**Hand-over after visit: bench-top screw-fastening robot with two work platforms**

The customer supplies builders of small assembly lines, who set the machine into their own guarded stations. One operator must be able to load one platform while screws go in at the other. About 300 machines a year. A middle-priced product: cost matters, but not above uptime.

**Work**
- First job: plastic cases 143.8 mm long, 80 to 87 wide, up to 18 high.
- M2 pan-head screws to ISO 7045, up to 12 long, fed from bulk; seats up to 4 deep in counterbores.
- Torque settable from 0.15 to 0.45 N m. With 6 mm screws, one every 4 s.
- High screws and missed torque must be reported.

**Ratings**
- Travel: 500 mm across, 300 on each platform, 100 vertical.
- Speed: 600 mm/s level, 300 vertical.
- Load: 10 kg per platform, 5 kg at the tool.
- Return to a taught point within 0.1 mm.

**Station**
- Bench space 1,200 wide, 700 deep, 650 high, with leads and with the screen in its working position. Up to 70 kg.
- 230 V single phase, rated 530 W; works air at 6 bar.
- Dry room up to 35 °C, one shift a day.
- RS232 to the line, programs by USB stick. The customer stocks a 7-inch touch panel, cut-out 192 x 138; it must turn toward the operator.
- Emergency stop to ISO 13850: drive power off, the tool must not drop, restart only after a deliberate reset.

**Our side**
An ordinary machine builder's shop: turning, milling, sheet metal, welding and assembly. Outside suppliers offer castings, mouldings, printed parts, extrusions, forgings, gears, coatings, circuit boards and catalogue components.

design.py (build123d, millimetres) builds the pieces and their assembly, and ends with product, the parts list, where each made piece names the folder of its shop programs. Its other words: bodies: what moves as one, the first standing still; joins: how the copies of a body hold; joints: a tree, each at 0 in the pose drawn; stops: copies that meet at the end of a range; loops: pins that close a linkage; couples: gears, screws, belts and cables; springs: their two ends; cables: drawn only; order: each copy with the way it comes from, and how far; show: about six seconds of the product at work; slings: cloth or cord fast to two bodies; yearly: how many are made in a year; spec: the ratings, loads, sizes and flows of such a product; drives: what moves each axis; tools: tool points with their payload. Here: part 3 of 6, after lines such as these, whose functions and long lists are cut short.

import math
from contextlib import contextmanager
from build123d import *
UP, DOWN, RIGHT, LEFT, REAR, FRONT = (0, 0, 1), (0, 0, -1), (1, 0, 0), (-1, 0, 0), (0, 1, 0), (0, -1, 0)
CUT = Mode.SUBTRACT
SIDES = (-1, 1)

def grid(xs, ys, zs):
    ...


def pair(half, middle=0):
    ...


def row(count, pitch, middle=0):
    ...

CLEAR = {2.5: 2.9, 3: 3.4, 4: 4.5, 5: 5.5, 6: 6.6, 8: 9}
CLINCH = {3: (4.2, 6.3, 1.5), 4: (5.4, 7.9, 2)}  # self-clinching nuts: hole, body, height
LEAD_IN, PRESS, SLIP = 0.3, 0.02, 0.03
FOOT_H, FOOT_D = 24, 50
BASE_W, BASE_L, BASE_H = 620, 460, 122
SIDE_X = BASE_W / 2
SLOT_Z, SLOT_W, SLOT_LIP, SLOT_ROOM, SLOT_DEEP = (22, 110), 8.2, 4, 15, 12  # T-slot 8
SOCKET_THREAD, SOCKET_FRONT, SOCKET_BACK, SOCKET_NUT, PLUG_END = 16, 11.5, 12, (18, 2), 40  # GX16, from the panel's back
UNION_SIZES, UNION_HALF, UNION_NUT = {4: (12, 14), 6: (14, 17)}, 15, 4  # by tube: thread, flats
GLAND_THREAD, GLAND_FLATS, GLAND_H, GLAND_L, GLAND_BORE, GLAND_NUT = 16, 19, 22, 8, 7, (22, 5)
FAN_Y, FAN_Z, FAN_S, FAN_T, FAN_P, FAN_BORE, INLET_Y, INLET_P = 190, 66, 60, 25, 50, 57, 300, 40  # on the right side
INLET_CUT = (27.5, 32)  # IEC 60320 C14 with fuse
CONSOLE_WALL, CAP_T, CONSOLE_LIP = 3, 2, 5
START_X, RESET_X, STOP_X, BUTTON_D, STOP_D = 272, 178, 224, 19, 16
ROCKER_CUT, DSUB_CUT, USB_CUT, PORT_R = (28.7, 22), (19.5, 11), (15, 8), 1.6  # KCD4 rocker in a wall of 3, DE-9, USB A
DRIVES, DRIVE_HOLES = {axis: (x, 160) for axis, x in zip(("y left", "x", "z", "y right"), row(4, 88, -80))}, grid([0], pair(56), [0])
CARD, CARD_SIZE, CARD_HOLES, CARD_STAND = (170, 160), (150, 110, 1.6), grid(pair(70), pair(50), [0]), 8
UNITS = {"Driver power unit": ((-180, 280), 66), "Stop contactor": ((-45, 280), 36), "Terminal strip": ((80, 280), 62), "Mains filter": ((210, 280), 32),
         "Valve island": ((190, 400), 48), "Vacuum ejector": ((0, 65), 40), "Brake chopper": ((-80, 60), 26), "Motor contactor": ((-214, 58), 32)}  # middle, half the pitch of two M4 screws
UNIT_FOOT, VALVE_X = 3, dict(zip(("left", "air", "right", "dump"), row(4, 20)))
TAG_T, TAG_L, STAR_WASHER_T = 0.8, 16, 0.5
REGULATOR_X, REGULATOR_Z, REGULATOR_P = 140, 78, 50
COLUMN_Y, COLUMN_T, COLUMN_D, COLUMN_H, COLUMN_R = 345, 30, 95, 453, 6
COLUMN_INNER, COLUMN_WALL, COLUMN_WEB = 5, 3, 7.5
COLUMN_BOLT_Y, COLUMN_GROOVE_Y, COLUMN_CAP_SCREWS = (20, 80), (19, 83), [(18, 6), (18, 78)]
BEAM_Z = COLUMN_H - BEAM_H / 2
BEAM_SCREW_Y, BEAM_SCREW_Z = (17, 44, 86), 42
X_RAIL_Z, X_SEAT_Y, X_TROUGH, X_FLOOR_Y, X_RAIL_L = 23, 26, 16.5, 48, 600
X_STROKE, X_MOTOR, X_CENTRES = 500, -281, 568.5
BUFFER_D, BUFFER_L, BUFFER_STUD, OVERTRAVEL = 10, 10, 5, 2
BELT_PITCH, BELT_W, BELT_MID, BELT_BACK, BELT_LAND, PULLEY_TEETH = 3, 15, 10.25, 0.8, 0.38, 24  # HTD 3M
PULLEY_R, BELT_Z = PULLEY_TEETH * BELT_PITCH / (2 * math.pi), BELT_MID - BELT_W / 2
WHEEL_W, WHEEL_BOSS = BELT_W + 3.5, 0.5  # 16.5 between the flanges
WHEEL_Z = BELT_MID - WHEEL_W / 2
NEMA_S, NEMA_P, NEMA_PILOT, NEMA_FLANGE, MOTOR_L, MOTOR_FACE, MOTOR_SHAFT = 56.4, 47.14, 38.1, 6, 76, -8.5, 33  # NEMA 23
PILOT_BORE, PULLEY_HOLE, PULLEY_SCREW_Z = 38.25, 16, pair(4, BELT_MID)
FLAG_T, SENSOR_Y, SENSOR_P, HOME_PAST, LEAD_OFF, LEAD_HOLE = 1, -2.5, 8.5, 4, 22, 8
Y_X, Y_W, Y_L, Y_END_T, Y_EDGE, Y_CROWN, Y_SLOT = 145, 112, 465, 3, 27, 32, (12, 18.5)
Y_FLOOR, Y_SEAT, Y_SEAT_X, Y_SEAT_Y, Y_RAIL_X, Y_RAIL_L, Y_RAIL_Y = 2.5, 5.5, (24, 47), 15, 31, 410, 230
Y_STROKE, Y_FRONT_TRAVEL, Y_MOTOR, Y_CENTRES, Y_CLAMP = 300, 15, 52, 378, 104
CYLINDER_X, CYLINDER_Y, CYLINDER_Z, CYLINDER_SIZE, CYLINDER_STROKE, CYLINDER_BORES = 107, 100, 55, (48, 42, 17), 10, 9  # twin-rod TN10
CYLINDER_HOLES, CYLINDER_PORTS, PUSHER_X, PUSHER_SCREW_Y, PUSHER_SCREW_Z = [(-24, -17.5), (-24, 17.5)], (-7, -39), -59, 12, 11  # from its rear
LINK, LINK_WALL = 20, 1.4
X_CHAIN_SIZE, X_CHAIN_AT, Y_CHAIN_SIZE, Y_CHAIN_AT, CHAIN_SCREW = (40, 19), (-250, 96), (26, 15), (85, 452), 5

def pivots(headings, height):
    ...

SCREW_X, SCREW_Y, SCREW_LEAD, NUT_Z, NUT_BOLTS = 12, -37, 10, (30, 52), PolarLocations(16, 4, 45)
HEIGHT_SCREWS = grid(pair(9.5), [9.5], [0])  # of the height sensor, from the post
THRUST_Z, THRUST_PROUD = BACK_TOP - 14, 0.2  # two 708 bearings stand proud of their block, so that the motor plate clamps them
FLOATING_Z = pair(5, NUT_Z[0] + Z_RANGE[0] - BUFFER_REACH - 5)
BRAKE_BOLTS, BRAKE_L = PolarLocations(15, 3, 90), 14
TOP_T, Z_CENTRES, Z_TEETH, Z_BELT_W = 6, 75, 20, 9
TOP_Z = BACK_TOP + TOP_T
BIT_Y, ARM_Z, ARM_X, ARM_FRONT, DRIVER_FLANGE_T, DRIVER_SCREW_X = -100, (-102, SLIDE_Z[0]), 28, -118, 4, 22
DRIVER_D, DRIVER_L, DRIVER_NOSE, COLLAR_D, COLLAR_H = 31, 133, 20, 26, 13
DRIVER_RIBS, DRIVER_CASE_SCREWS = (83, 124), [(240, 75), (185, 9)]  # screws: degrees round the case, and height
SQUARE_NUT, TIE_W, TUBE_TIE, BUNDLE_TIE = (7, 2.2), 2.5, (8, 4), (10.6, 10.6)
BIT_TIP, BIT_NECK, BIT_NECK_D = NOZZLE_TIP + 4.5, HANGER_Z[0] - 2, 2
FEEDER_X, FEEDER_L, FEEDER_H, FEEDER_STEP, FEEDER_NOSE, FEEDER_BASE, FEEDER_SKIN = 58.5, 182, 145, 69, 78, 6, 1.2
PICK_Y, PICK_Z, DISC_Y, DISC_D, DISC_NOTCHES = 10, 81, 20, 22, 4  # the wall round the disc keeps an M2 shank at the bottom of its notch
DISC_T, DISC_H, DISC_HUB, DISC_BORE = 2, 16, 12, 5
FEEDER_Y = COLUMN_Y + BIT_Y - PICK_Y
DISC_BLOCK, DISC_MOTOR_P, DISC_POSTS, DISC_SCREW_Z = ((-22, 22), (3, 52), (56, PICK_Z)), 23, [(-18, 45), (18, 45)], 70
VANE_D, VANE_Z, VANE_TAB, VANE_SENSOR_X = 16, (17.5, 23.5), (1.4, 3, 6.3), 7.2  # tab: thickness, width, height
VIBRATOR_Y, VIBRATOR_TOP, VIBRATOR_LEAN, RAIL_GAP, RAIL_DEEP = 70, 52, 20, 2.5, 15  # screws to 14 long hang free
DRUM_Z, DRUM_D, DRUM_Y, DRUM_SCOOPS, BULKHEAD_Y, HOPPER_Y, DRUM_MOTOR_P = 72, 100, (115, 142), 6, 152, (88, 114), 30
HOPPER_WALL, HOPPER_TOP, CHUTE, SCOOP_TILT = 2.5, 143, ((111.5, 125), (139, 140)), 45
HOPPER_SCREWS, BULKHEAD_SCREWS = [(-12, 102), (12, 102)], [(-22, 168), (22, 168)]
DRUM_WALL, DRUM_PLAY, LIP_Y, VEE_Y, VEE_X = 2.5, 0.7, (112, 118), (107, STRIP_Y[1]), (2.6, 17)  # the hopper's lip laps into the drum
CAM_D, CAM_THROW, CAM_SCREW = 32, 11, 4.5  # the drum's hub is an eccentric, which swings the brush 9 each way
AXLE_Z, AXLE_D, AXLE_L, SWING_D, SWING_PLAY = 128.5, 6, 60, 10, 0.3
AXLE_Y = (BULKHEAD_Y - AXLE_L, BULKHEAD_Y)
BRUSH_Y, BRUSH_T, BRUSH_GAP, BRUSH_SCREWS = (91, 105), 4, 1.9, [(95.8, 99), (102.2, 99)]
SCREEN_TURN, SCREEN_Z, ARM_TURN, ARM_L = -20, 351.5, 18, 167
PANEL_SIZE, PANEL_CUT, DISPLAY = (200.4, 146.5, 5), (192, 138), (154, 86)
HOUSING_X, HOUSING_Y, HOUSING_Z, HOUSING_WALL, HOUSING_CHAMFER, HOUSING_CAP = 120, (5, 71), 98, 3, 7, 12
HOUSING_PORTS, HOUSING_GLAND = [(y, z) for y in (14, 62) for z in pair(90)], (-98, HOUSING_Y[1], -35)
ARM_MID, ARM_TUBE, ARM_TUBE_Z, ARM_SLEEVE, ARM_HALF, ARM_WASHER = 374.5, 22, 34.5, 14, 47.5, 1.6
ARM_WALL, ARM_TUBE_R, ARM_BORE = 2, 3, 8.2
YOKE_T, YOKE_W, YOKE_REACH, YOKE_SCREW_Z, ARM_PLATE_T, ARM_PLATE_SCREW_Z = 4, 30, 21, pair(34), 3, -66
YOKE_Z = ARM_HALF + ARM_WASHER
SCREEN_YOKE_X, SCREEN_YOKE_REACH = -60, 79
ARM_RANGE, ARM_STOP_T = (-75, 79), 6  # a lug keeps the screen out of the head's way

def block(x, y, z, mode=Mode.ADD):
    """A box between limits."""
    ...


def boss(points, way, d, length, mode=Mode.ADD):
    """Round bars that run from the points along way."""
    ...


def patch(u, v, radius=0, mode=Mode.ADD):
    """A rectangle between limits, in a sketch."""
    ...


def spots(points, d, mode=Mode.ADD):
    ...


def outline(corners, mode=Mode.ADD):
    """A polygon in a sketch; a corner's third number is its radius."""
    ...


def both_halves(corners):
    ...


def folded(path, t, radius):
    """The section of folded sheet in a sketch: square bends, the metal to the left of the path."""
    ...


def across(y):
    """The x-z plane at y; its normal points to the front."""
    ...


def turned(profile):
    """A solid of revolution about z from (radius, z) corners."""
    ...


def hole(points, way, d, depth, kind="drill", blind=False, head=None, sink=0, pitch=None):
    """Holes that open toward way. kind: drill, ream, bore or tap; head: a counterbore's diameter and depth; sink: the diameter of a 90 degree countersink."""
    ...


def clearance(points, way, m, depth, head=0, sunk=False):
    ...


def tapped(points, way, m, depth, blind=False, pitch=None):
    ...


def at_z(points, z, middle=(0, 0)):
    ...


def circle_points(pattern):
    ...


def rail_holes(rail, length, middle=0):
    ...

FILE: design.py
def make_hopper():
    half, t, (low, high) = DRUM_D / 2 - 3, HOPPER_WALL, CHUTE
    lip, tunnel, (near, far), foot = DRUM_D - 2 * (DRUM_WALL + DRUM_PLAY), SWING_D + 1.6, VEE_X, PICK_Z + 1.6
    brim = foot + far - near

    def section(y, wall, bottom):
        with BuildSketch() as face:
            outline(both_halves([(half - wall, bottom + wall, half - wall - 6), (half - wall, HOPPER_TOP + wall)]))
        return across(y) * face.sketch

    with BuildPart() as part:
        loft([section(HOPPER_Y[0], 0, 48), section(HOPPER_Y[1], 0, 26)])
        block(pair(18), pair(6, HOPPER_SCREWS[0][1]), (FEEDER_BASE, 48))
        loft([section(HOPPER_Y[0] + t, t, 47), section(HOPPER_Y[1] + 1, t, 26)], mode=CUT)
        with BuildSketch(across(HOPPER_Y[1])):  # closes the corners over the drum's mouth
            patch(pair(half - 1), (DRUM_Z + 8, low[1]))
            spots([(0, DRUM_Z)], 2 * half - 1, CUT)
        extrude(amount=t)
        with BuildSketch(Plane.YZ):  # a chute from the lid's opening, over the drum
            outline([(low[0], low[1] - t), (HOPPER_Y[1], low[1] - t), (high[0] + t, high[1] - 1.5), (high[0] + t, HOPPER_TOP), (low[0], HOPPER_TOP)])
        extrude(amount=half, both=True)
        with BuildSketch(Plane.YZ):
            outline([low, high, (high[0], HOPPER_TOP), (low[0], HOPPER_TOP)])
        extrude(amount=half - t, both=True, mode=CUT)
        with BuildSketch(across(LIP_Y[1])):
            spots([(0, DRUM_Z)], lip)
            spots([(0, DRUM_Z)], lip - 2 * t, CUT)
        extrude(amount=LIP_Y[1] - LIP_Y[0])
        with BuildSketch(across(VEE_Y[1])):  # two guides lead what the scoops drop onto the rail
            for s in SIDES:
                outline([(s * x, z) for x, z in ((near, foot - 0.8), (near + 2, foot - 0.8), (far + 1.4, brim - 1.4), (far, brim), (near, foot))])
        extrude(amount=VEE_Y[1] - VEE_Y[0])
        for s in SIDES:
            block((s * far, s * (half - 1)), (HOPPER_Y[1] - t, HOPPER_Y[1]), (brim - 6, brim))
        boss([(0, HOPPER_Y[1] - t, AXLE_Z)], REAR, tunnel + 3.4, high[0] - HOPPER_Y[1])  # a hood, open below, where the brush's rocker passes the chute
        boss([(0, HOPPER_Y[1] - t, AXLE_Z)], REAR, tunnel, high[0] - low[0] + t, CUT)
        block(pair(tunnel / 2), (HOPPER_Y[1] - t, high[0]), (DRUM_Z + 38, AXLE_Z), CUT)
        boss([(0, HOPPER_Y[0], AXLE_Z)], REAR, SWING_D, AXLE_Y[0] - HOPPER_Y[0])
        block(pair(3.5), pair(3, HOPPER_Y[0]), (PICK_Z - RAIL_DEEP, PICK_Z + 2.2), CUT)  # only a screw that hangs in the rail passes
        hole(at_z(HOPPER_SCREWS, FEEDER_BASE), DOWN, 5, 12, "bore", True)  # for heat-set inserts M4
        clearance([(0, HOPPER_Y[0], AXLE_Z)], FRONT, 3, AXLE_Y[0] - HOPPER_Y[0])
    return part.part


def make_scoop_drum():
    """Its axis is z; z = 0 is the hub's end."""
    r, length, back = DRUM_D / 2, BULKHEAD_Y - 2 - DRUM_Y[0], BULKHEAD_Y - 2 - DRUM_Y[1]
    floor = back + 3
    with BuildPart() as part:
        add(turned([(0, 0), (4.5, 0), (4.5, back), (r, back), (r, length), (r - DRUM_WALL, length), (r - DRUM_WALL, floor), (0, floor)]))
        boss([(0, -CAM_THROW, 1)], UP, CAM_D, back - 1)
        with BuildSketch(Plane.XY.offset(floor)):
            with PolarLocations(r - 8, DRUM_SCOOPS):  # hooked forward, so that they tip their screws out over the rail
                Rectangle(18, 2.5, rotation=-SCOOP_TILT)
        extrude(amount=DRUM_Y[1] - 3 - LIP_Y[1] - DRUM_PLAY)
        hole([(0, 0, 0)], DOWN, 6.1, floor + 1)
        hole([(CAM_D / 2, 0, CAM_SCREW)], RIGHT, 4, CAM_D / 2 - 1, head=(5, CAM_D / 2 - 8.7))  # for a heat-set insert M3
    return part.part


def make_brush_rocker():
    """Its fork straddles the drum's eccentric, and its blade carries the brush."""
    (front, rear), slot, prong = (AXLE_Y[0] + 0.5, AXLE_Y[1] - 0.5), CAM_D / 2 + SWING_PLAY / 2, 5
    crotch, tips = DRUM_Z + CAM_THROW + CAM_D / 2 + 2, DRUM_Z - CAM_THROW - 5
    with BuildPart() as part:
        boss([(0, front, AXLE_Z)], REAR, SWING_D, rear - front)
        block((BRUSH_T / 2, SWING_D / 2 - 0.2), (front, BRUSH_Y[1] + 1), (BRUSH_SCREWS[0][1] - 5, AXLE_Z))
        with BuildSketch(across(DRUM_Y[1] + 0.5)):
            outline(both_halves([(slot + prong, tips, 1), (slot + prong, crotch, 8), (SWING_D / 2 - 1, AXLE_Z)]))
            outline(both_halves([(slot + 1, tips), (slot, tips + 2), (slot, crotch, 12)]), CUT)
        extrude(amount=-6.5)
        with BuildSketch(Plane.YZ):  # the brush is set in height
            with Locations(*BRUSH_SCREWS):
                SlotCenterToCenter(2, CLEAR[3], rotation=90)
        extrude(amount=SWING_D, mode=CUT)
        hole([(0, front, AXLE_Z)], FRONT, AXLE_D + SWING_PLAY, rear - front, sink=AXLE_D + 1)
    return part.part


def make_bulkhead():
    with BuildPart() as part:
        with BuildSketch(Plane.YZ):
            folded([(BULKHEAD_Y, AXLE_Z + 6), (BULKHEAD_Y, FEEDER_BASE), (BULKHEAD_Y + 24, FEEDER_BASE)], CAP_T, CAP_T)
        extrude(amount=30, both=True)
        hole([(0, BULKHEAD_Y, DRUM_Z)], FRONT, 12.5, CAP_T)
        clearance([*grid(pair(DRUM_MOTOR_P / 2), [BULKHEAD_Y], [DRUM_Z]), (0, BULKHEAD_Y, AXLE_Z)], FRONT, 3, CAP_T)
        clearance(at_z(BULKHEAD_SCREWS, FEEDER_BASE + CAP_T), UP, 4, CAP_T)
    return part.part


# ======================================================================== Screen and arm
def housing_outline(grow):
    (y0, y1), z, c = (HOUSING_Y[0] - grow, HOUSING_Y[1] + grow), HOUSING_Z + grow, HOUSING_CHAMFER + grow / 2
    with BuildSketch() as face:
        outline([(y0, c - z, 2), (y0 + c, -z, 2), (y1 - c, -z, 2), (y1, c - z, 2), (y1, z - c, 2), (y1 - c, z, 2), (y0 + c, z, 2), (y0, z - c, 2)])
    return face.sketch


def screen_housing_profile():
    with BuildPart() as bar:
        with BuildSketch(Plane.YZ):
            add(housing_outline(0))
            add(housing_outline(-HOUSING_WALL), mode=CUT)
            spots([(y, z + math.copysign(1.5, z)) for y, z in HOUSING_PORTS], 10)
            for z in YOKE_SCREW_Z:  # ribs for the yoke's screws
                patch((HOUSING_Y[1] - 6, HOUSING_Y[1]), pair(8, ARM_MID - SCREEN_Z + z))
        extrude(amount=HOUSING_X, both=True)
    return bar.part


def make_screen_housing():
    with BuildPart() as part:
        add(screen_housing_profile())
        with BuildSketch(across(HOUSING_Y[0])):  # cut-out of a 7-inch panel
            RectangleRounded(*PANEL_CUT, 3.5)
        extrude(amount=-HOUSING_WALL, mode=CUT)
        tapped(grid([SCREEN_YOKE_X], [HOUSING_Y[1]], [ARM_MID - SCREEN_Z + z for z in YOKE_SCREW_Z]), REAR, 5, 6)
        hole([HOUSING_GLAND], REAR, GLAND_THREAD + 0.25, HOUSING_WALL)
        for s in SIDES:
            tapped([(s * HOUSING_X, y, z) for y, z in HOUSING_PORTS], (s, 0, 0), 3, 8, True)
    return part.part


def make_screen_cap():
    with BuildPart() as part:
        extrude(Plane.YZ * housing_outline(3), amount=HOUSING_CAP)
        with BuildSketch(Plane.YZ):
            patch((HOUSING_Y[0] + 3, HOUSING_Y[1] - 3), pair(HOUSING_Z - 15), 8)
        extrude(amount=HOUSING_CAP - 4, mode=CUT)
        clearance([(HOUSING_CAP, y, z) for y, z in HOUSING_PORTS], RIGHT, 3, HOUSING_CAP, head=3)
    return part.part


def make_arm_plate():
    with BuildPart() as part:
        with BuildSketch(Plane.YZ):
            patch(pair(YOKE_W / 2), (ARM_PLATE_SCREW_Z - 9, YOKE_Z + YOKE_T + 2), 3)
        extrude(amount=ARM_PLATE_T)
        clearance(grid([ARM_PLATE_T], [0], (*YOKE_SCREW_Z, ARM_PLATE_SCREW_Z)), RIGHT, 5, ARM_PLATE_T)
        hole([(ARM_PLATE_T, 0, FOOT_H + BEAM_Z - BEAM_SCREW_Z - ARM_MID)], RIGHT, 9, ARM_PLATE_T)  # round a head of the beam's screws
    return part.part


def yoke(pivot):
    """x = 0 is its back."""
    reach, z = pivot + YOKE_W / 2, YOKE_Z + YOKE_T
    with BuildPart() as part:
        with BuildSketch(Plane.XZ):
            folded([(reach, z), (0, z), (0, -z), (reach, -z)], YOKE_T, YOKE_T)
        extrude(amount=YOKE_W / 2, both=True)
        fillet(part.edges().filter_by(Axis.Z).group_by(Axis.X)[-1], 8)
        clearance(grid([YOKE_T], [0], YOKE_SCREW_Z), RIGHT, 5, YOKE_T, sunk=True)
        for s in SIDES:
            hole([(pivot, 0, s * z)], (0, 0, s), 8.3, YOKE_T)
    return part.part


def make_column_yoke():
    return yoke(YOKE_REACH)


def make_screen_yoke():
    return yoke(SCREEN_YOKE_REACH)


def arm_tube_bar():
    with BuildPart() as bar:
        with BuildSketch(Plane.YZ.offset(-ARM_TUBE / 2)):
            RectangleRounded(ARM_TUBE, ARM_TUBE, ARM_TUBE_R)
            RectangleRounded(ARM_TUBE - 2 * ARM_WALL, ARM_TUBE - 2 * ARM_WALL, ARM_TUBE_R - ARM_WALL, mode=CUT)
        extrude(amount=ARM_L + ARM_TUBE)
    return bar.part


def make_arm_tube():
    with BuildPart() as part:
        add(arm_tube_bar())
        hole(grid((0, ARM_L), [0], [ARM_TUBE / 2]), UP, ARM_SLEEVE + 0.25, ARM_TUBE)
    return part.part


def make_arm_sleeve():
    r = ARM_SLEEVE / 2
    return turned([(ARM_BORE / 2, -ARM_HALF), (r - 0.5, -ARM_HALF), (r, 0.5 - ARM_HALF), (r, ARM_HALF - 0.5), (r - 0.5, ARM_HALF), (ARM_BORE / 2, ARM_HALF)])


def make_arm_stop():
    """It is welded to the lower tube; its slanted face meets the web of the column's yoke."""
    face = [tuple(Vector(YOKE_T - YOKE_REACH, y).rotate(Axis.Z, -ARM_TURN - ARM_RANGE[0]))[:2] for y in (-6.5, -13.5)]
    with BuildPart() as part:
        with BuildSketch():
            outline([(-7, -ARM_TUBE / 2), *face, (15, -ARM_TUBE / 2 - 3), (15, -ARM_TUBE / 2)])
        extrude(amount=ARM_STOP_T / 2, both=True)
    return part.part


def make_motion_card():
    with BuildPart() as part:
        with BuildSketch():
            Rectangle(*CARD_SIZE[:2])
        extrude(amount=CARD_SIZE[2])
        hole(at_z(CARD_HOLES, CARD_SIZE[2]), UP, 3.2, CARD_SIZE[2])
    return part.part


# ======================================================================== Bought: fasteners and bearings
CAP_HEAD = {2.5: (4.5, 2), 3: (5.5, 2.5), 4: (7, 3), 5: (8.5, 4), 8: (13, 6)}  # ISO 4762: head, key
BUTTON_HEAD = {3: (5.7, 1.65, 2), 4: (7.6, 2.2, 2.5), 5: (9.5, 2.75, 3)}  # ISO 7380: head, height, key
SUNK_HEAD = {3: (6.72, 2), 4: (8.96, 2.5), 5: (11.2, 3)}  # ISO 10642: head, key


def hexagon(z, flats, length, mode=Mode.ADD):
    with BuildSketch(Plane.XY.offset(z)) as face:
        RegularPolygon(flats / 2, 6, major_radius=False)
    extrude(face.sketch, amount=length, mode=mode)


def ring(bore, d, z):
    return turned([(bore / 2, z[0]), (d / 2, z[0]), (d / 2, z[1]), (bore / 2, z[1])])

def make_screw(kind, m, length):
    r, tip = m / 2, [(0, -length), (m * 0.4, -length), (m / 2, m * 0.1 - length)]
    if kind == "Cap":
        (d, key), top = CAP_HEAD[m], m
        head = [(r, 0), (d / 2, 0), (d / 2, m * 0.9), (d / 2 - m * 0.1, m)]
    elif kind == "Button":
        d, top, key = BUTTON_HEAD[m]
        head = [(r, 0), (d / 2, 0), (d / 2, top * 0.2), (d * 0.42, top * 0.62), (d * 0.27, top)]
    elif kind == "Countersunk":
        (d, key), top = SUNK_HEAD[m], 0
        head = [(r, r - d / 2), (d / 2, 0)]
    else:  # set screw
        head, top, key = [(r, 0)], 0, r
    with BuildPart() as part:
        add(turned([*tip, *head, (0, top)]))
        hexagon(top, key, -m * 0.38, CUT)
    return part.part


def make_square_nut(m, flats, height):
    with BuildPart() as part:
        block(pair(flats / 2), pair(flats / 2), (0, height))
        boss([(0, 0, 0)], UP, m, height, CUT)
    return part.part


def make_nut(m, flats, height):
    with BuildPart() as part:
        hexagon(0, flats, height)
        boss([(0, 0, 0)], UP, m, height, CUT)
    return part.part


def make_clinch_nut(m):
    shank, body, height = CLINCH[m]
    return turned([(m / 2, -0.9), (shank / 2, -0.9), (shank / 2, 0), (body / 2, 0), (body / 2, height), (m / 2, height)])


def make_pivot_nut():
    with BuildPart() as part:
        add(make_nut(8, 13, 6.8))
        add(turned([(4, 6.8), (6.1, 6.8), (6.1, 8.3), (5.2, 9.2), (4, 9.2)]))
    return part.part


def make_bearing_ring(bore, d, width, outer):
    r, gap = (bore + (d - bore) * 0.32) / 2, 0.05 * outer
    race = [(r + gap, 0), (r + gap, width * 0.3), (r + gap + width * 0.15, width / 2), (r + gap, width * 0.7), (r + gap, width)]
    edge = (d if outer else bore) / 2
    return turned([*race, (edge, width), (edge, 0)])


def make_lock_nut():
    with BuildPart() as part:
        add(make_nut(8, 12, 5))
        add(turned([(6, 0), (8, 0), (8, 1), (6, 1)]), mode=CUT)  # it bears on the inner ring alone
    return part.part


def make_circlip():
    """DIN 471 for a shaft of 6; z = 0 bears on the bearing's inner ring."""
    with BuildPart() as part:
        add(ring(5.7, 8.4, (-0.7, 0)))
        block((0, 5), pair(0.4), (-0.7, 0), CUT)
    return part.part


def make_pin(d, length):
    return turned([(0, 0), (d / 2 - 0.4, 0), (d / 2, 0.6), (d / 2, length - 0.6), (d / 2 - 0.4, length), (0, length)])


def make_rod(m, length):
    return turned([(0, -length), (m / 2, -length), (m / 2, 0), (0, 0)])


def make_slot_nut():
    with BuildPart() as part:
        block(pair(11), pair(6.75), (-6.4, 0))
        block(pair(11), pair(3.9), (0, 1.2))
        boss([(0, 0, -6.4)], UP, 8, 7.6, CUT)
    return part.part


STRIP_L = COLUMN_Y + COLUMN_BOLT_Y[0] - 11.5


def make_slot_strip():
    """x = 0 is the outer face of the slot."""
    with BuildPart() as part:
        block((2.5, SLOT_LIP + 1), (0, STRIP_L), pair(SLOT_W / 2))
        for s in SIDES:  # legs behind the slot's lips
            block((SLOT_LIP, SLOT_DEEP), (0, STRIP_L), (s * 4, s * 5))
    return part.part


def make_hole_plug():
    return turned([(0, 1), (7, 1), (8, 0.5), (8, 0), (7.15, 0), (7.15, -COLUMN_WALL - 1), (6.6, -6), (5.9, -6), (5.9, 0), (0, 0)])


def make_lead_bush():
    r = LEAD_HOLE / 2
    return turned([(2, 1.5), (r + 1.5, 1.5), (r + 1.5, 0), (r + 0.15, 0), (r + 0.15, MOTOR_FACE + 1), (r - 0.4, MOTOR_FACE), (2, MOTOR_FACE)])


def make_grommet(d, sheet):
    r = d / 2
    return turned([(r - 2, 2), (r + 2, 2), (r + 2, 0), (r, 0), (r, -sheet), (r + 1.5, -sheet), (r + 0.5, -sheet - 2), (r - 2, -sheet - 2)])


def make_gland():
    r, body = GLAND_THREAD / 2, GLAND_FLATS / 2 - 1
    with BuildPart() as part:
        add(turned([(0, -GLAND_L), (r, -GLAND_L), (r, 0), (body, 0), (body, GLAND_H, 3), (0, GLAND_H)]))
        hexagon(0, GLAND_FLATS, GLAND_H * 0.2)
        hexagon(GLAND_H * 0.4, GLAND_FLATS, GLAND_H * 0.35)
        boss([(0, 0, -GLAND_L)], UP, GLAND_BORE, GLAND_L + GLAND_H, CUT)
    return part.part


def socket_pins(pins, z):
    """From seven on, one stands in the middle."""
    return at_z(circle_points(PolarLocations(3.8, pins - (pins > 6), 90 + 180 / pins)) + [(0, 0)] * (pins > 6), z)


def make_panel_socket(pins):
    """GX16; z = 0 is the panel's back."""
    r = SOCKET_THREAD / 2
    with BuildPart() as part:
        add(turned([(0, -7.5), (r, -7.5), (r, -2.5), (9.5, -2.5), (9.5, 0), (r, 0), (r, SOCKET_FRONT), (6.6, SOCKET_FRONT), (6.6, 1), (0, 1)]))
        block(pair(1.1), (6, 7.2), (1, SOCKET_FRONT), CUT)  # keyway
        boss(socket_pins(pins, -SOCKET_BACK), UP, 1.5, SOCKET_BACK + SOCKET_FRONT - 2)
    return part.part


def make_cable_plug(pins):
    r = SOCKET_THREAD / 2
    with BuildPart() as part:
        add(turned([(0, 1.2), (6.45, 1.2), (6.45, SOCKET_FRONT), (r, SOCKET_FRONT), (r, 4.5), (9.5, 4.5), (9.5, 15), (8.5, 15), (8.5, PLUG_END - 11), (5.5, PLUG_END - 8),
                    (5.5, PLUG_END), (3.5, PLUG_END), (3.5, 16), (0, 16)]))
        block(pair(0.9), (6, 7), (1.2, SOCKET_FRONT))  # key
        for s in SIDES:  # ears of the cable clamp
            block((s * 4, s * 8.5), pair(2.5), (PLUG_END - 6, PLUG_END - 1))
        boss(socket_pins(pins, 1.2), UP, 1.6, SOCKET_FRONT - 1.2, CUT)
    return part.part


def make_union(tube):
    """z = 0 is the panel's face; a tube is pushed into each end."""
    (m, flats), bore = UNION_SIZES[tube], tube + 0.1
    with BuildPart() as part:
        add(ring(bore, m, pair(UNION_HALF - 3)))
        add(ring(bore, m - 2, pair(UNION_HALF)))
        add(make_nut(m, flats, UNION_NUT))
    return part.part


def make_bush(size):
    """z = 0 is the underside of its flange."""
    bore, outside, length, flange, t = size
    r, inner = outside / 2, bore / 2 + 0.02
    return turned([(inner, t), (inner, t - length), (r - 0.2, t - length), (r, t - length + 0.5), (r, 0), (flange / 2, 0), (flange / 2, t)])


def make_foot():
    r = FOOT_D / 2
    with BuildPart() as part:
        add(turned([(0, 0), (r - 1, 0), (r, 1), (r, 6), (r - 1.5, 7), (r - 1.5, 8.5), (r, 9.5), (r, 14), (r - 3, 16), (12, 18), (5, 18), (5, FOOT_H + 7), (0, FOOT_H + 7)]))
        hexagon(17, 19, FOOT_H - 17)
    return part.part


def make_buffer():
    r = BUFFER_D / 2
    return turned([(0, -BUFFER_STUD), (1.5, -BUFFER_STUD), (1.5, 0), (r, 0), (r, BUFFER_L - 0.5), (r - 0.5, BUFFER_L), (0, BUFFER_L)])


def make_standoff(m, flats, height):
    with BuildPart() as part:
        hexagon(0, flats, height)
        boss([(0, 0, 0)], DOWN, m, 2 * m)
        boss([(0, 0, height)], DOWN, m, 2 * m, CUT)
    return part.part


# ======================================================================== Bought: guides and drives
def rail_bar(size, length, play=0):
    w, h = size[0] / 2 + play, size[1]
    with BuildPart() as bar:
        with BuildSketch(Plane.YZ):
            outline(both_halves([(w, 0), (w, h * 0.45), (w - 0.9, h * 0.6), (w, h * 0.8), (w, h + play)]))
        extrude(amount=length / 2, both=True)
    return bar.part


def make_rail(size, length):
    with BuildPart() as part:
        add(rail_bar(size, length))
        hole(grid(rail_holes(size, length), [0], [size[1]]), UP, 3.5, size[1], head=(6, size[3]))
    return part.part


def block_threads(size):
    return grid(pair(size[4] / 2), pair(size[5] / 2), [size[0]])


def make_rail_block(rail, size):
    top, gap, width, length = size[:4]
    with BuildPart() as part:
        block(pair(length / 2 - 5), pair(width / 2), (gap, top))
        block(pair(length / 2), pair(width / 2 - 0.4), (gap, top - 0.5))  # end caps with wipers
        add(rail_bar(rail, length, 0.1), mode=CUT)
        boss(block_threads(size), DOWN, 3, size[6], CUT)
    return part.part


def stepper(side, length, pitch, pilot, shaft, screw, rear_shaft=False):
    """A hybrid stepper: the flange's face on z = 0. screw: the size of its tapped holes, or None for through holes."""
    corners = grid(pair(pitch / 2), pair(pitch / 2), [0])
    with BuildPart() as part:
        block(pair(side / 2), pair(side / 2), (-length, 0))
        chamfer(part.edges().filter_by(Axis.Z), side / 16)
        boss([(0, 0, 0)], UP, pilot, 1.6)
        boss([(0, 0, 1.6)], DOWN, shaft + 0.1, length + 1.6 if rear_shaft else length * 0.7, CUT)
        if side > 50:  # room for the screws' heads
            for x, y, _ in corners:
                block((x - math.copysign(4.4, x), 2 * x), (y - math.copysign(4.4, y), 2 * y), (-length, -NEMA_FLANGE), CUT)
        boss(corners, DOWN, screw or 5.1, NEMA_FLANGE if side > 50 else 4, CUT)
    return part.part


def make_axis_motor():
    with BuildPart() as part:
        add(stepper(NEMA_S, MOTOR_L, NEMA_P, NEMA_PILOT, 8, None))
        block(pair(24), pair(17), (-MOTOR_L - 22, -MOTOR_L))  # encoder
    return part.part


def make_shaft(d, length, inside, *flats):
    with BuildPart() as part:
        add(turned([(0, -inside), (d / 2, -inside), (d / 2, length - 0.4), (d / 2 - 0.4, length), (0, length)]))
        for limits in flats:
            block((d / 2 - 0.5, d), pair(d), limits, CUT)
    return part.part


def make_disc_motor_shaft():
    rear = DISC_BLOCK[2][0] - VANE_Z[0]
    return make_shaft(DISC_BORE, 20, rear, (8, 20), (-rear, 5.5 - rear))


def toothed_wheel(teeth, face, bore):
    """An HTD 3M wheel between two flanges; z = 0 is the underside."""
    r = teeth * BELT_PITCH / (2 * math.pi) - BELT_LAND
    with BuildPart() as part:
        with BuildSketch(Plane.XY.offset(1)):
            Circle(r)
            with PolarLocations(r, teeth, 180 / teeth):
                Polygon((-1.3, -0.72), (0.2, -1.24), (0.2, 1.24), (-1.3, 0.72), align=None, mode=CUT)
        extrude(amount=face - 2)
        boss([(0, 0, 0), (0, 0, face - 1)], UP, round(2 * r + 3.6), 1)
        boss([(0, 0, 0)], UP, bore, face, CUT)
    return part.part


def make_motor_pulley():
    """Its boss meets the inner ring of the bridge's bearing, which sets its height."""
    with BuildPart() as part:
        add(toothed_wheel(PULLEY_TEETH, WHEEL_W, 8))
        add(ring(8, 10.5, (WHEEL_W, WHEEL_W + WHEEL_BOSS)))
        boss([(0, 0, z - WHEEL_Z) for z in PULLEY_SCREW_Z], RIGHT, 4, PULLEY_R, CUT)
    return part.part


def make_idler_pulley():
    return toothed_wheel(PULLEY_TEETH, WHEEL_W, 8.6)


def make_idler_sleeve():
    return ring(5 + SLIP, 8.5, (-WHEEL_BOSS, WHEEL_W + WHEEL_BOSS))


Z_WHEEL_W, Z_WHEEL_Z = Z_BELT_W + 3, TOP_Z  # one pulley sits on the screw's shoulder, the other flush with the motor's shaft


def make_z_pulley():
    with BuildPart() as part:
        add(toothed_wheel(Z_TEETH, Z_WHEEL_W, 6.35))
        boss([(0, 0, Z_WHEEL_W / 2)], RIGHT, 3, 12, CUT)
    return part.part


def make_belt(teeth, centres, width, clamp=0):
    """An HTD 3M belt round two like wheels, at x = 0 and x = centres. Its teeth lie in the clamp at x = clamp."""
    r, phase = teeth * BELT_PITCH / (2 * math.pi), clamp % BELT_PITCH
    lap = centres + math.pi * r

    def point(s, h):
        side, s = (1, s % (2 * lap)) if s % (2 * lap) < lap else (-1, s % (2 * lap) - lap)
        a = max(s - centres, 0) / r
        return centres / 2 + side * (min(s, centres) - centres / 2 + (r + h) * math.sin(a)), side * (r + h) * math.cos(a)

    tooth = [(-1.05, -BELT_LAND), (-0.6, -BELT_LAND - 1.15), (0.6, -BELT_LAND - 1.15), (1.05, -BELT_LAND)]
    middles = [phase + (k + 0.5) * BELT_PITCH for k in range(round(2 * lap / BELT_PITCH))]
    with BuildPart() as part:
        with BuildSketch():
            with Locations((centres / 2, 0)):
                SlotCenterToCenter(centres, 2 * (r + BELT_BACK))
            outline([point(s + u, h) for s in middles for u, h in tooth], CUT)
        extrude(amount=width)
    return part.part


def make_photo_sensor():
    """Its slot runs along x."""
    with BuildPart() as part:
        block(pair(12), pair(5.5), (0, 3))
        block(pair(3.5), pair(5.5), (0, 11))
        block(pair(3.5), pair(2.5), (3, 11), CUT)
        boss(grid(pair(SENSOR_P), [0], [0]), UP, 3.3, 3, CUT)
    return part.part


def make_ball_screw():
    low, high, top = FLOATING_Z[1], THRUST_Z, Z_WHEEL_Z + Z_WHEEL_W
    with BuildPart() as part:
        add(turned([(0, low - 22), (3, low - 22), (3, low - 6.8), (2.85, low - 6.8), (2.85, low - 6), (3.004, low - 6), (3.004, low),
                    (4.8, low), (6, low + 1.2), (6, high - 0.6), (5.4, high), (4, high), (4, TOP_Z), (3.175, TOP_Z), (3.175, top), (0, top)]))
        block((2.675, 5), pair(5), (TOP_Z + 1, top), CUT)  # flats for the pulley and the brake's hub
        block((2.5, 5), pair(5), (low - 22, low - 9), CUT)
    return part.part


def make_ball_nut():
    with BuildPart() as part:
        add(ring(12.2, 40, (0, 8)))
        block(pair(20), pair(15), (0, 8), Mode.INTERSECT)
        add(ring(12.2, 24, (-28, 0)))
        boss(at_z(circle_points(NUT_BOLTS), 0), UP, 4.5, 8, CUT)
    return part.part


def make_brake():
    """z = 0 seats on the bearing block."""
    with BuildPart() as part:
        add(ring(10.5, 38, (-BRAKE_L, 0)))
        boss([(0, 0, 0)], DOWN, 24.4, 4.1, CUT)
        clearance(at_z(circle_points(BRAKE_BOLTS), -BRAKE_L), DOWN, 3, BRAKE_L, sunk=True)
    return part.part


def make_brake_disc():
    with BuildPart() as part:
        add(ring(6, 24, (-4, -0.1)))
        add(ring(6, 10.3, (-11, -0.1)))
        block((2.5, 4), pair(3), (-11, -0.1))
    return part.part


def make_height_sensor():
    """A fork that lies flat. Its beam crosses the z axis at z = 3.5."""
    with BuildPart() as part:
        block(pair(6.5), (-2.2, 13), (0, 7))
        block(pair(2.5), (-2.2, 6.8), (0, 7), CUT)
        block(pair(12.7), (6.8, 13), (0, 3))
        boss(HEIGHT_SCREWS, UP, 3.3, 3, CUT)
    return part.part


DRIVER_SEAT = ARM_Z[1] + DRIVER_FLANGE_T


def make_driver():
    """z = 0 is the shoulder that stands on the flange."""
    r, nose = DRIVER_D / 2, ARM_Z[0] - COLLAR_H + 1 - DRIVER_SEAT
    with BuildPart() as part:
        add(turned([(4.55, nose), (DRIVER_NOSE / 2, nose), (DRIVER_NOSE / 2, 0), (r, 0), (r, DRIVER_L - 4, 3), (r - 4, DRIVER_L), (0, DRIVER_L), (0, 20), (4.55, 20)]))
        with BuildSketch(Plane.XY.offset(DRIVER_RIBS[0])):  # grip ribs
            with PolarLocations(r, 10, 18):
                Circle(1.1)
        extrude(amount=DRIVER_RIBS[1] - DRIVER_RIBS[0], mode=CUT)
        for turn, z in DRIVER_CASE_SCREWS:  # sunk screws hold the halves of the case
            out = Vector(RIGHT).rotate(Axis.Z, turn)
            boss([out * (r - 1.6) + Vector(0, 0, z)], out, 4, 2, CUT)
            boss([out * (r - 1.6) + Vector(0, 0, z)], out, 3.2, 1)
        with BuildSketch(Plane.XY.offset(DRIVER_CASE_SCREWS[0][1] - 2)):  # a short band on the left side
            Circle(r + 0.5)
            Circle(r - 1, mode=CUT)
            patch((-r - 1, -r + 3), (-9, 3), mode=Mode.INTERSECT)
        extrude(amount=4)
        with BuildSketch(across(-r + 3)):  # pad of the reversing switch, and of the lever at the back
            patch(pair(6), (60, 112), 5)
        extrude(amount=4.5)
        block(pair(6), (r - 3, r + 2.5), (64, 108))
    return part.part


def make_driver_switch():
    with BuildPart() as part:
        with BuildSketch(across(-DRIVER_D / 2 - 1.5)):
            spots([(0, 66)], 10)
            patch(pair(2), (66, 84))
            patch(pair(3.5), (82, 88), 1)
        extrude(amount=1.5)
    return part.part


def make_driver_plug():
    ribs = [(r, DRIVER_L + 13 + 3 * k + z) for k in range(10) for r, z in ((4.8, 0), (4.8, 2), (4.1, 2), (4.1, 3))]
    return turned([(3, DRIVER_L), (7, DRIVER_L), (7, DRIVER_L + 5), (6, DRIVER_L + 5), (6, DRIVER_L + 13), *ribs, (3, DRIVER_L + 43)])


def make_ferrite():
    with BuildPart() as part:
        add(turned([(3, -17), (5, -17), (5.5, -14), (8, -13), (8, 13), (5.5, 14), (5, 17), (3, 17)]))
        boss(grid([7.2], [0], pair(5)), RIGHT, 2.5, 1, CUT)  # left by the pins that hold the bead in the mould
    return part.part


def make_tie(length, width):
    """Drawn tight round a bundle of that size, and cut off at its head."""
    with BuildPart() as part:
        with BuildSketch():
            patch(pair(length / 2 + 1), pair(width / 2 + 1), width / 2 + 0.9)
            patch(pair(length / 2), pair(width / 2), width / 2 - 0.1, CUT)
        extrude(amount=TIE_W / 2, both=True)
        block((length / 2 + 0.3, length / 2 + 4), pair(2.2), pair(2.2))
    return part.part


def make_driver_collar():
    r = COLLAR_D / 2
    return turned([(4.8, -COLLAR_H), (r - 1.5, -COLLAR_H), (r, 1.5 - COLLAR_H), (r, 0), (DRIVER_NOSE / 2, 0), (DRIVER_NOSE / 2, 0.6 - COLLAR_H), (4.8, 0.6 - COLLAR_H)])


def make_driver_spindle():
    end = ARM_Z[0] - COLLAR_H - 6 - DRIVER_SEAT
    return turned([(2, end), (4, end), (4.5, end + 0.5), (4.5, 19.9), (0, 19.9), (0, end + 16), (2, end + 16)])


def make_bit():
    top, tip, neck = [z - DRIVER_SEAT for z in (ARM_Z[0] - COLLAR_H + 10, BIT_TIP, BIT_NECK)]
    with BuildPart() as part:
        add(turned([(0, tip), (0.4, tip), (BIT_NECK_D / 2, tip + 1.2), (BIT_NECK_D / 2, neck - 1), (2, neck), (2, top), (0, top)]))
        with BuildSketch(Plane.XY.offset(tip)):  # PH0 point
            with GridLocations(2.6, 2.6, 2, 2):
                Rectangle(2, 2)
        extrude(amount=3.5, mode=CUT)
    return part.part


ELBOW_H, ELBOW_REACH = 12, 16


def make_elbow():
    """The thread points down, the tube goes in from +x."""
    with BuildPart() as part:
        add(turned([(0, -3.5), (2.5, -3.5), (2.5, 0), (3.6, 0), (3.6, 4), (4.6, 4), (4.6, ELBOW_H + 3), (3.4, ELBOW_H + 4.8), (0, ELBOW_H + 4.8)]))
        hexagon(0, 8, 3.5)
        boss([(0, 0, ELBOW_H)], RIGHT, 8.8, ELBOW_REACH - 3)
        boss([(0, 0, -3.5)], UP, 2.5, ELBOW_H + 4, CUT)
        boss([(-1, 0, ELBOW_H)], RIGHT, 4.1, ELBOW_REACH, CUT)
        boss([(ELBOW_REACH - 7, 0, ELBOW_H)], RIGHT, 6, 4, CUT)
    return part.part


def make_elbow_collar():
    with BuildPart() as part:
        boss([(ELBOW_REACH - 3, 0, ELBOW_H)], RIGHT, 10, 3)
        boss([(ELBOW_REACH - 7, 0, ELBOW_H)], RIGHT, 6, 4)
        boss([(ELBOW_REACH - 7, 0, ELBOW_H)], RIGHT, 4.1, 7, CUT)
    return part.part


FILTER_AXIS = (10, 7.5)  # from its screw: across, and off the wall


def make_vacuum_filter():
    with BuildPart() as part:
        with Locations(Plane((0, *FILTER_AXIS), z_dir=RIGHT)):
            add(turned([(2.05, -26), (5, -26), (5, -23), (7, -22), (7, -13), (6, -13), (6, 13), (7, 13), (7, 22), (5, 23), (5, 26), (2.05, 26)]))
        block(pair(5), (-4, FILTER_AXIS[0] + 3), (0, 2))
        boss([(0, 0, 0)], UP, CLEAR[3], 2, CUT)
    return part.part


def make_cylinder():
    """x = 0 is its rear; the rods point to -x."""
    l, w, h = CYLINDER_SIZE
    with BuildPart() as part:
        block((-l, 0), pair(w / 2), (0, h))
        chamfer(part.edges().filter_by(Axis.X).group_by(Axis.Z)[-1], 1.5)
        bores = grid([0], pair(CYLINDER_BORES), [h / 2])
        boss(bores, LEFT, 12, 2.5, CUT)
        boss([(-l, y, z) for _, y, z in bores], RIGHT, 6.1, 34, CUT)
        boss(at_z(CYLINDER_HOLES, 0), UP, CLEAR[3], h, CUT)
        for s in SIDES:
            boss(grid(CYLINDER_PORTS, [s * w / 2], [h / 2]), (0, -s, 0), 5, 4.5, CUT)
    return part.part


def make_cylinder_rods():
    l, w, h = CYLINDER_SIZE
    with BuildPart() as part:
        block((PUSHER_X, PUSHER_X + 8), pair(w / 2 - 0.5), (0.5, h - 0.5))
        boss(grid([PUSHER_X + 8], pair(CYLINDER_BORES), [h / 2]), RIGHT, 6, 34)
        boss(grid([PUSHER_X], pair(PUSHER_SCREW_Y), [PUSHER_SCREW_Z]), RIGHT, 3, 7, CUT)
    return part.part


def make_chain(headings, size, foot, grip_outside):
    """A drag chain that starts along x. Its last link is screwed by its outer or its inner bar."""
    width, height = size
    points = pivots(headings, height)
    links = [Location(((a[0] + b[0]) / 2, (a[1] + b[1]) / 2), turn) for a, b, turn in zip(points, points[1:], headings)]
    bar = height / 2 - LINK_WALL / 2
    with BuildSketch() as cheeks:
        with Locations(*links):
            Rectangle(LINK - 0.8, height)
        spots(points[1:-1], height - 3)
    with BuildSketch() as hubs:
        spots(points[1:-1], height * 0.5)
    with BuildSketch() as bars:
        for k, link in enumerate(links):
            for v in {0: [-bar], len(links) - 2: [-bar], len(links) - 1: [-bar if grip_outside else bar]}.get(k, [-bar, bar]):
                with Locations(link * Pos(0, v)):
                    Rectangle(LINK - (0.8 if k in (0, len(links) - 1) else 3 if v < 0 else 7), LINK_WALL)
    last = (points[-1][0] + LINK / 2, points[-1][1] + height / 2 * (1 if grip_outside else -1))
    with BuildPart() as part:
        extrude(Plane.XZ * bars.sketch, amount=width / 2 - 1, both=True)
        for s in SIDES:
            extrude(across(s * (width / 2 - 0.4)) * cheeks.sketch, amount=s * LINK_WALL)
            extrude(across(s * width / 2) * hubs.sketch, amount=s * 0.4)
        boss(grid([foot[0]], pair(CHAIN_SCREW, foot[1]), [0]), UP, CLEAR[3], 3, CUT)
        grips = grid([last[0]], pair(CHAIN_SCREW), [last[1]])
        boss(grips, DOWN if grip_outside else UP, CLEAR[3], 3, CUT)
    return part.part


# ======================================================================== Bought: presenter, screen and controls
def make_vibrator():
    with BuildPart() as part:
        block(pair(15), pair(16), (FEEDER_BASE, 24))
        block(pair(10), (-7, 6), (24, VIBRATOR_TOP - 11))  # coil
        lean = (VIBRATOR_TOP - 8 - 24) * math.tan(math.radians(VIBRATOR_LEAN))
        with BuildSketch(Plane.YZ):  # the leaf springs lean back, so that each forward stroke lifts the screws
            for y in (-16, 15 - lean):
                outline([(y, 24), (y + 1, 24), (y + 1 + lean, VIBRATOR_TOP - 8), (y + lean, VIBRATOR_TOP - 8)])
        extrude(amount=13, both=True)
        block(pair(13), pair(16), (VIBRATOR_TOP - 8, VIBRATOR_TOP))
        boss(grid([0], pair(10), [FEEDER_BASE]), UP, 4, 9, CUT)
        boss(grid(pair(8), [0], [VIBRATOR_TOP]), DOWN, 3, 7, CUT)
    return part.part


def make_drum_motor():
    with BuildPart() as part:
        add(turned([(0, -22), (20, -22), (21, -21), (21, 0), (6, 0), (6, 1.8), (3.05, 1.8), (3.05, -10), (0, -10)]))
        boss(grid(pair(DRUM_MOTOR_P / 2), [0], [0]), DOWN, 3, 6, CUT)
    return part.part


def make_brush():
    back = BRUSH_SCREWS[0][1]
    with BuildPart() as part:
        block(pair(BRUSH_T / 2), BRUSH_Y, pair(4, back))
        block(pair(1), BRUSH_Y, (PICK_Z + BRUSH_GAP, back))
        boss([(BRUSH_T / 2, y, z) for y, z in BRUSH_SCREWS], LEFT, 3, BRUSH_T, CUT)
    return part.part


def make_brush_axle():
    with BuildPart() as part:
        boss([(0, 0, 0)], UP, AXLE_D, AXLE_L)
        boss([(0, 0, 0), (0, 0, AXLE_L - 8)], UP, 3, 8, CUT)
    return part.part


def make_eye():
    with BuildPart() as part:
        block(pair(3.8), (-9, 4), (0, 4))
        boss([(0, 0, 0)], UP, CLEAR[3], 4, CUT)
    return part.part


def make_keypad():
    with BuildPart() as part:
        with BuildSketch():
            RectangleRounded(48, 32, 2)
        extrude(amount=1)
        block(pair(19.5), pair(8.5), (-14, 0))
        block(pair(15), (1, 12), (0.6, 1), CUT)  # counter window
        boss(grid(row(4, 11), [-8], [1]), UP, 7, 0.6)
    return part.part


def make_knob():
    return turned([(0, -10), (2, -10), (2, 0), (4, 0), (4, 2), (7, 3), (7, 5), (4, 7), (0, 7.5)])


PANEL_SIDE, PANEL_CLAMP_SCREWS = PANEL_CUT[0] / 2 - 1.2, [(20, z) for z in pair(25)]


def make_touch_panel():
    w, h, t = PANEL_SIZE
    with BuildPart() as part:
        with BuildSketch(Plane.XZ):
            RectangleRounded(w, h, 4)
        extrude(amount=-t)
        chamfer(part.edges().group_by(Axis.Y)[0], 1.5)
        block(pair(PANEL_SIDE), (t, 34), pair(PANEL_CUT[1] / 2 - 1.2))
        block(pair(DISPLAY[0] / 2), (0, 1.5), pair(DISPLAY[1] / 2), CUT)
        for s in SIDES:
            boss([(s * PANEL_SIDE, y, z) for y, z in PANEL_CLAMP_SCREWS], (-s, 0, 0), 3, 7, CUT)
    return part.part


def make_display():
    with BuildPart() as part:
        block(pair(DISPLAY[0] / 2), (0.5, 1.5), pair(DISPLAY[1] / 2))
    return part.part


def make_panel_clamp():
    with BuildPart() as part:
        block((0, 9), (HOUSING_Y[0] + HOUSING_WALL, 26), pair(50))
        block((3, 9), (HOUSING_Y[0] + HOUSING_WALL + 3, 26), pair(38), CUT)
        boss([(0, y, z) for y, z in PANEL_CLAMP_SCREWS], RIGHT, CLEAR[3], 3, CUT)
    return part.part


def make_push_button():
    r = BUTTON_D / 2
    return turned([(0, -21), (r - 2, -21), (r - 2, -14), (r, -14), (r, 0), (r + 1.5, 0), (r + 1.5, 0.8), (r, 2), (8.5, 2), (8.5, -3), (0, -3)])


def make_button_cap():
    return turned([(0, -0.9), (6.4, -0.9), (6.4, 2), (0, 2.3)])


def make_stop_body():
    r = STOP_D / 2
    return turned([(0, -32), (r - 0.5, -32), (r - 0.5, -13), (r, -13), (r, 0), (10.5, 0), (10.5, 9), (9.5, 10), (5.05, 10), (5.05, -2), (0, -2)])


def make_stop_head():
    return turned([(0, 2.2), (5, 2.2), (5, 14), (11, 14), (14.5, 18), (14.5, 23, 2), (9, 26), (0, 27)])


def make_rocker_frame():
    w, h = ROCKER_CUT
    with BuildPart() as part:
        block(pair(15.5), pair(12.5), (0, 2.2))
        block(pair(w / 2 - 0.2), pair(h / 2 - 0.1), (-17, 0))
        block(pair(w / 2 - 1.2), pair(h / 2 - 1.2), (-15.5, 0), CUT)
        block(pair(11.5), pair(9), (-1, 2.2), CUT)
        block(pair(w / 2 + 0.3), pair(3), (-CONSOLE_WALL - 2, -CONSOLE_WALL))  # snaps
        block(pair(w / 2 - 1.2), pair(3), (-CONSOLE_WALL - 2, -CONSOLE_WALL), CUT)
        for x, y, _ in grid((0, 10), pair(5.5), [0]):
            block(pair(0.4, x), pair(3.15, y), (-26, -17))
    return part.part


def make_rocker():
    with BuildPart() as part:
        with BuildSketch(Plane.XZ):
            outline([(-11.5, -6), (11.5, -6), (11.5, 3), (0, 3.4), (-11.5, 6)])
        extrude(amount=9, both=True)
    return part.part


def make_socket(cut, pitch, mouth, proud):
    """A panel socket from behind; z = 0 is the panel's front."""
    with BuildPart() as part:
        block(pair(pitch / 2 + 3.2), pair(cut[1] / 2 + 0.8), (-CONSOLE_WALL - 5, -CONSOLE_WALL))
        block(pair(cut[0] / 2 - 1), pair(cut[1] / 2 - 1), (-CONSOLE_WALL - 13, -CONSOLE_WALL))
        with BuildSketch(Plane.XY.offset(-CONSOLE_WALL)):
            outline(mouth)
        extrude(amount=CONSOLE_WALL + proud)
        if proud > 1:
            boss([*grid(row(5, 2.77), [1.42], [proud]), *grid(row(4, 2.77), [-1.42], [proud])], DOWN, 1.2, 4, CUT)
        else:
            block(pair(6.25), pair(2.55), (-8, proud), CUT)
            block(pair(5.5), (0.3, 2.1), (-8, proud - 0.5))
        boss(grid(pair(pitch / 2), [0], [-CONSOLE_WALL]), DOWN, 3, 5, CUT)
    return part.part


def make_jack_post():
    with BuildPart() as part:
        hexagon(0, 4.75, 4.8)
        boss([(0, 0, 0)], DOWN, 3, 7.5)
        boss([(0, 0, 4.8)], DOWN, 2.6, 3.5, CUT)
    return part.part


# ======================================================================== Bought: electrics and air
def make_supply(length, width, holes, m):
    with BuildPart() as part:
        block(pair(length / 2), pair(width / 2), (0, 30))
        block((length / 2 - 17, length / 2), pair(width / 2 - 1), (16, 30), CUT)
        for y in row(7, 9.5):  # screw terminals
            block((length / 2 - 14, length / 2 - 2), pair(3.8, y), (16, 20))
        for x in row(8, 8, -15):
            block(pair(1.5, x), pair(width / 2 - 14), (29, 30), CUT)
        boss(holes, UP, m, 4, CUT)
    return part.part


def make_drive(plugs):
    with BuildPart() as part:
        block(pair(37.5), pair(61), (0, UNIT_FOOT))
        block((-37.5, 26), pair(50), (0, 34))
        for y in plugs:  # signals, encoder, motor and supply
            block((26, 37.5), pair(13, y), (10, 24))
        boss(DRIVE_HOLES, UP, CLEAR[4], UNIT_FOOT, CUT)
    return part.part


def unit(name, width, height, details):
    """A unit on two feet, with boxes (x, y, z limits) for its terminals, coils or ports."""
    half = UNITS[name][1]
    with BuildPart() as part:
        block(pair(half + 5), pair(8), (0, UNIT_FOOT))
        block(pair(half - 6), pair(width / 2), (0, height))
        for limits in details:
            block(*limits)
        boss(grid(pair(half), [0], [0]), UP, CLEAR[4], UNIT_FOOT, CUT)
    return part.part


def make_driver_power_unit():
    return unit("Driver power unit", 70, 34, [(pair(10, x), pair(8), (34, 38)) for x in (-35, 0, 35)])


def make_stop_contactor():
    return unit("Stop contactor", 45, 36, [(pair(16), pair(22.5), (36, 57))])


def make_motor_contactor():
    """Its off-delay device stands behind it."""
    return unit("Motor contactor", 45, 36, [(pair(16), pair(22.5), (36, 57)), (pair(16), (22.5, 34), (0, 30))])


def make_terminal_strip():
    return unit("Terminal strip", 26, 12, [(pair(0.8, x), pair(13), (12, 18)) for x in row(13, 9.2)])


def make_mains_filter():
    return unit("Mains filter", 45, 30, [(pair(3, x), pair(0.4, y), (30, 38)) for x in pair(18) for y in pair(10)])


def make_valve_island():
    return unit("Valve island", 62, 22, [limits for x in VALVE_X.values() for limits in ((pair(9, x), (-40, 32), (22, 49)), (pair(8, x), (-52, -40), (24, 54)))])


def make_vacuum_ejector():
    return unit("Vacuum ejector", 20, 28, [((-30, 0), pair(15), (28, 50))])


def make_brake_chopper():
    return unit("Brake chopper", 50, 30, [(pair(18), (14, 25), (30, 38))] + [(pair(1, x), (-25, 10), (30, 42)) for x in row(6, 7)])


def make_regulator():
    with BuildPart() as part:
        block(pair(REGULATOR_P / 2 + 5), (0, UNIT_FOOT), pair(8))
        block(pair(7), (0, 14), pair(8))
        block(pair(20), (14, 52), pair(18))
        boss([(0, 33, 18)], UP, 28, 30)  # knob
        boss([(0, 33, -18)], DOWN, 32, 58)  # bowl
        boss([(0, 52, 0)], REAR, 36, 14)  # gauge
        boss([(-20, 33, 12)], LEFT, 11, 26)  # plug for the works air
        boss([(20, 33, 12)], RIGHT, 11, 12)  # fitting for the 6 mm hose
        boss(grid(pair(REGULATOR_P / 2), [0], [0]), REAR, CLEAR[4], UNIT_FOOT, CUT)
    return part.part


def make_fan():
    with BuildPart() as part:
        with BuildSketch():
            RectangleRounded(FAN_S, FAN_S, 4)
        extrude(amount=-FAN_T)
        boss([(0, 0, 0)], DOWN, FAN_BORE, FAN_T, CUT)
        boss([(0, 0, -2)], DOWN, 28, FAN_T - 2)
        with Locations((0, 0, -13)):
            with PolarLocations(21, 7):
                Box(17, 18, 1.2, rotation=(50, 0, 0))
        block(pair(FAN_S / 2), pair(2), (-FAN_T, 2.5 - FAN_T))
        block(pair(FAN_S / 2), pair(FAN_S / 2), (-FAN_T, 0), Mode.INTERSECT)
        boss(grid(pair(FAN_P / 2), pair(FAN_P / 2), [0]), DOWN, 4.3, FAN_T, CUT)
    return part.part


def make_fan_guard():
    corners = grid(pair(FAN_P / 2), pair(FAN_P / 2), [0])
    with BuildPart() as part:
        with BuildSketch():
            for d in (56, 42, 28, 14):
                Circle(d / 2 + 0.8)
                Circle(d / 2 - 0.8, mode=CUT)
            for a in (45, 135):
                Rectangle(FAN_P * 1.41, 1.6, rotation=a)
            spots(corners, 8)
            spots(corners, CLEAR[4], CUT)
        extrude(amount=1.6)
    return part.part


def make_inlet():
    w, h = INLET_CUT
    with BuildPart() as part:
        with BuildSketch():
            RectangleRounded(31, 36, 3)
            SlotOverall(50, 12)
        extrude(amount=3)
        with BuildSketch():
            RectangleRounded(w - 0.4, h - 0.4, 2)
        extrude(amount=-24)
        block(pair(12), (-3, 13), (-14, 3), CUT)
        for x, y in ((-7, 3), (7, 3), (0, 7)):
            block(pair(1, x), pair(2, y), (-14, -1))
        clearance(grid(pair(INLET_P / 2), [0], [3]), UP, 3, 3, sunk=True)
    return part.part


def make_earth_tag():
    with BuildPart() as part:
        with BuildSketch():
            Circle(4.5)
            patch((0, TAG_L), pair(2))
            Circle(2.15, mode=CUT)
        extrude(amount=TAG_T)
    return part.part


# ======================================================================== Layout, in the order of assembly
places, bodies, joins, order = {}, {"frame": []}, [], []
open_steps = [order]


def facing(point, way, x=None):
    return Location(Plane(point, x_dir=x, z_dir=way))


def way_in(frame, way):
    return [round(v, 6) for v in (frame * Pos(way)).position - frame.position]


def at(frame, point=(0, 0, 0)):
    return [round(v, 4) for v in (frame * Pos(point)).position]


def copy(piece, place, body="frame"):
    places.setdefault(piece, []).append(place)
    name = f"{piece}-{len(places[piece])}"
    bodies.setdefault(body, []).append(name)
    return name


def step(names, frame=Location(), way=UP, travel=150, **words):
    move = words if "path" in words or "in_place" in words else {"from": way_in(frame, way), "travel": travel}
    open_steps[-1].append({"put": names, **move})
    return names


def fit(piece, frame, way=UP, body="frame", on=Location(), travel=150, **words):
    """One copy, placed by on within frame, that comes from way."""
    return step([copy(piece, frame * on, body)], frame, way, travel, **words)[0]


def fit_all(piece, frame, points, way=UP, body="frame", travel=30, **words):
    """Copies whose z points along way, from where they come."""
    return step([copy(piece, frame * facing(p, way), body) for p in points], frame, way, travel, **words)


def screws(kind, m, length, frame, points, way=UP, body="frame", lift=0, locked=False, **words):
    heads = [Vector(p) + Vector(way) * lift for p in points]
    return fit_all(f"{kind} screw M{m}x{length}" + ", thread lock" * locked, frame, heads, way, body, **{"travel": length + 2, **words})


@contextmanager
def aside(name, frame, way=UP, travel=200, **words):
    """What is fitted inside is built on the bench first."""
    group = {"group": name, "steps": []}
    open_steps.append(group["steps"])
    yield
    open_steps.pop()
    open_steps[-1].append(group)
    step(["@" + name], frame, way, travel, **words)


def bearing(kind, frame, inner_body, outer_body, way=UP):
    return step([copy(f"{kind} inner ring", frame, inner_body), copy(f"{kind} outer ring", frame, outer_body)], frame, way, 40)


def screw_rail(piece, size, length, frame, on):
    rail = fit(piece, frame, UP, on, travel=80)
    screws("Cap", 3, 8, frame, grid(rail_holes(size, length), [0], [size[1] - size[3]]), UP, on)
    return rail


def guide(piece, block_piece, size, length, frame, blocks, on, moves):
    """A rail, its screws, and its blocks, which slide on from the end."""
    return screw_rail(piece, size, length, frame, on), step([copy(block_piece, frame * Pos(u, 0, 0), moves) for u in blocks], frame, RIGHT, length)


BASE = Pos(0, 0, FOOT_H)

DECK = Pos(0, 0, FOOT_H + BASE_H)
BEAM = Pos(0, COLUMN_Y, FOOT_H + BEAM_Z)
FEEDER = DECK * Pos(0, FEEDER_Y, 0)
Y_AXES = {"left": DECK * Pos(-Y_X, 0, 0), "right": DECK * Pos(Y_X, 0, 0)}
# each belt drive: its frame, the distance between its wheels, and where the clamp stands
BELTS = {f"y {name}": (frame * facing((0, Y_MOTOR, Y_FLOOR), UP, REAR), Y_CENTRES, Y_CLAMP - Y_MOTOR) for name, frame in Y_AXES.items()}
BELTS["x"] = (BEAM * facing((X_MOTOR, X_FLOOR_Y, 0), FRONT, RIGHT), X_CENTRES, -X_MOTOR)
SCREW = BEAM * Pos(SCREW_X, SCREW_Y, 0)
BIT = BEAM * Pos(0, BIT_Y, 0)
ARM_PLATE = Pos(SIDE_X + COLUMN_T, COLUMN_Y + BEAM_SCREW_Y[0], ARM_MID)
ARM = ARM_PLATE * Pos(ARM_PLATE_T + YOKE_REACH, 0, 0) * Rot(0, 0, ARM_TURN)
SWIVEL = ARM * Pos(ARM_L, 0, 0) * Rot(0, 0, SCREEN_TURN - ARM_TURN)
SCREEN = SWIVEL * Pos(-SCREEN_YOKE_X, -HOUSING_Y[1] - SCREEN_YOKE_REACH, SCREEN_Z - ARM_MID)
drive_parts = {}


def wheel_turn(axis, x=0):
    """The wheels stand so that their teeth meet the belt's."""
    return Rot(0, 0, -math.degrees((BELTS[axis][2] - x) % BELT_PITCH / PULLEY_R))
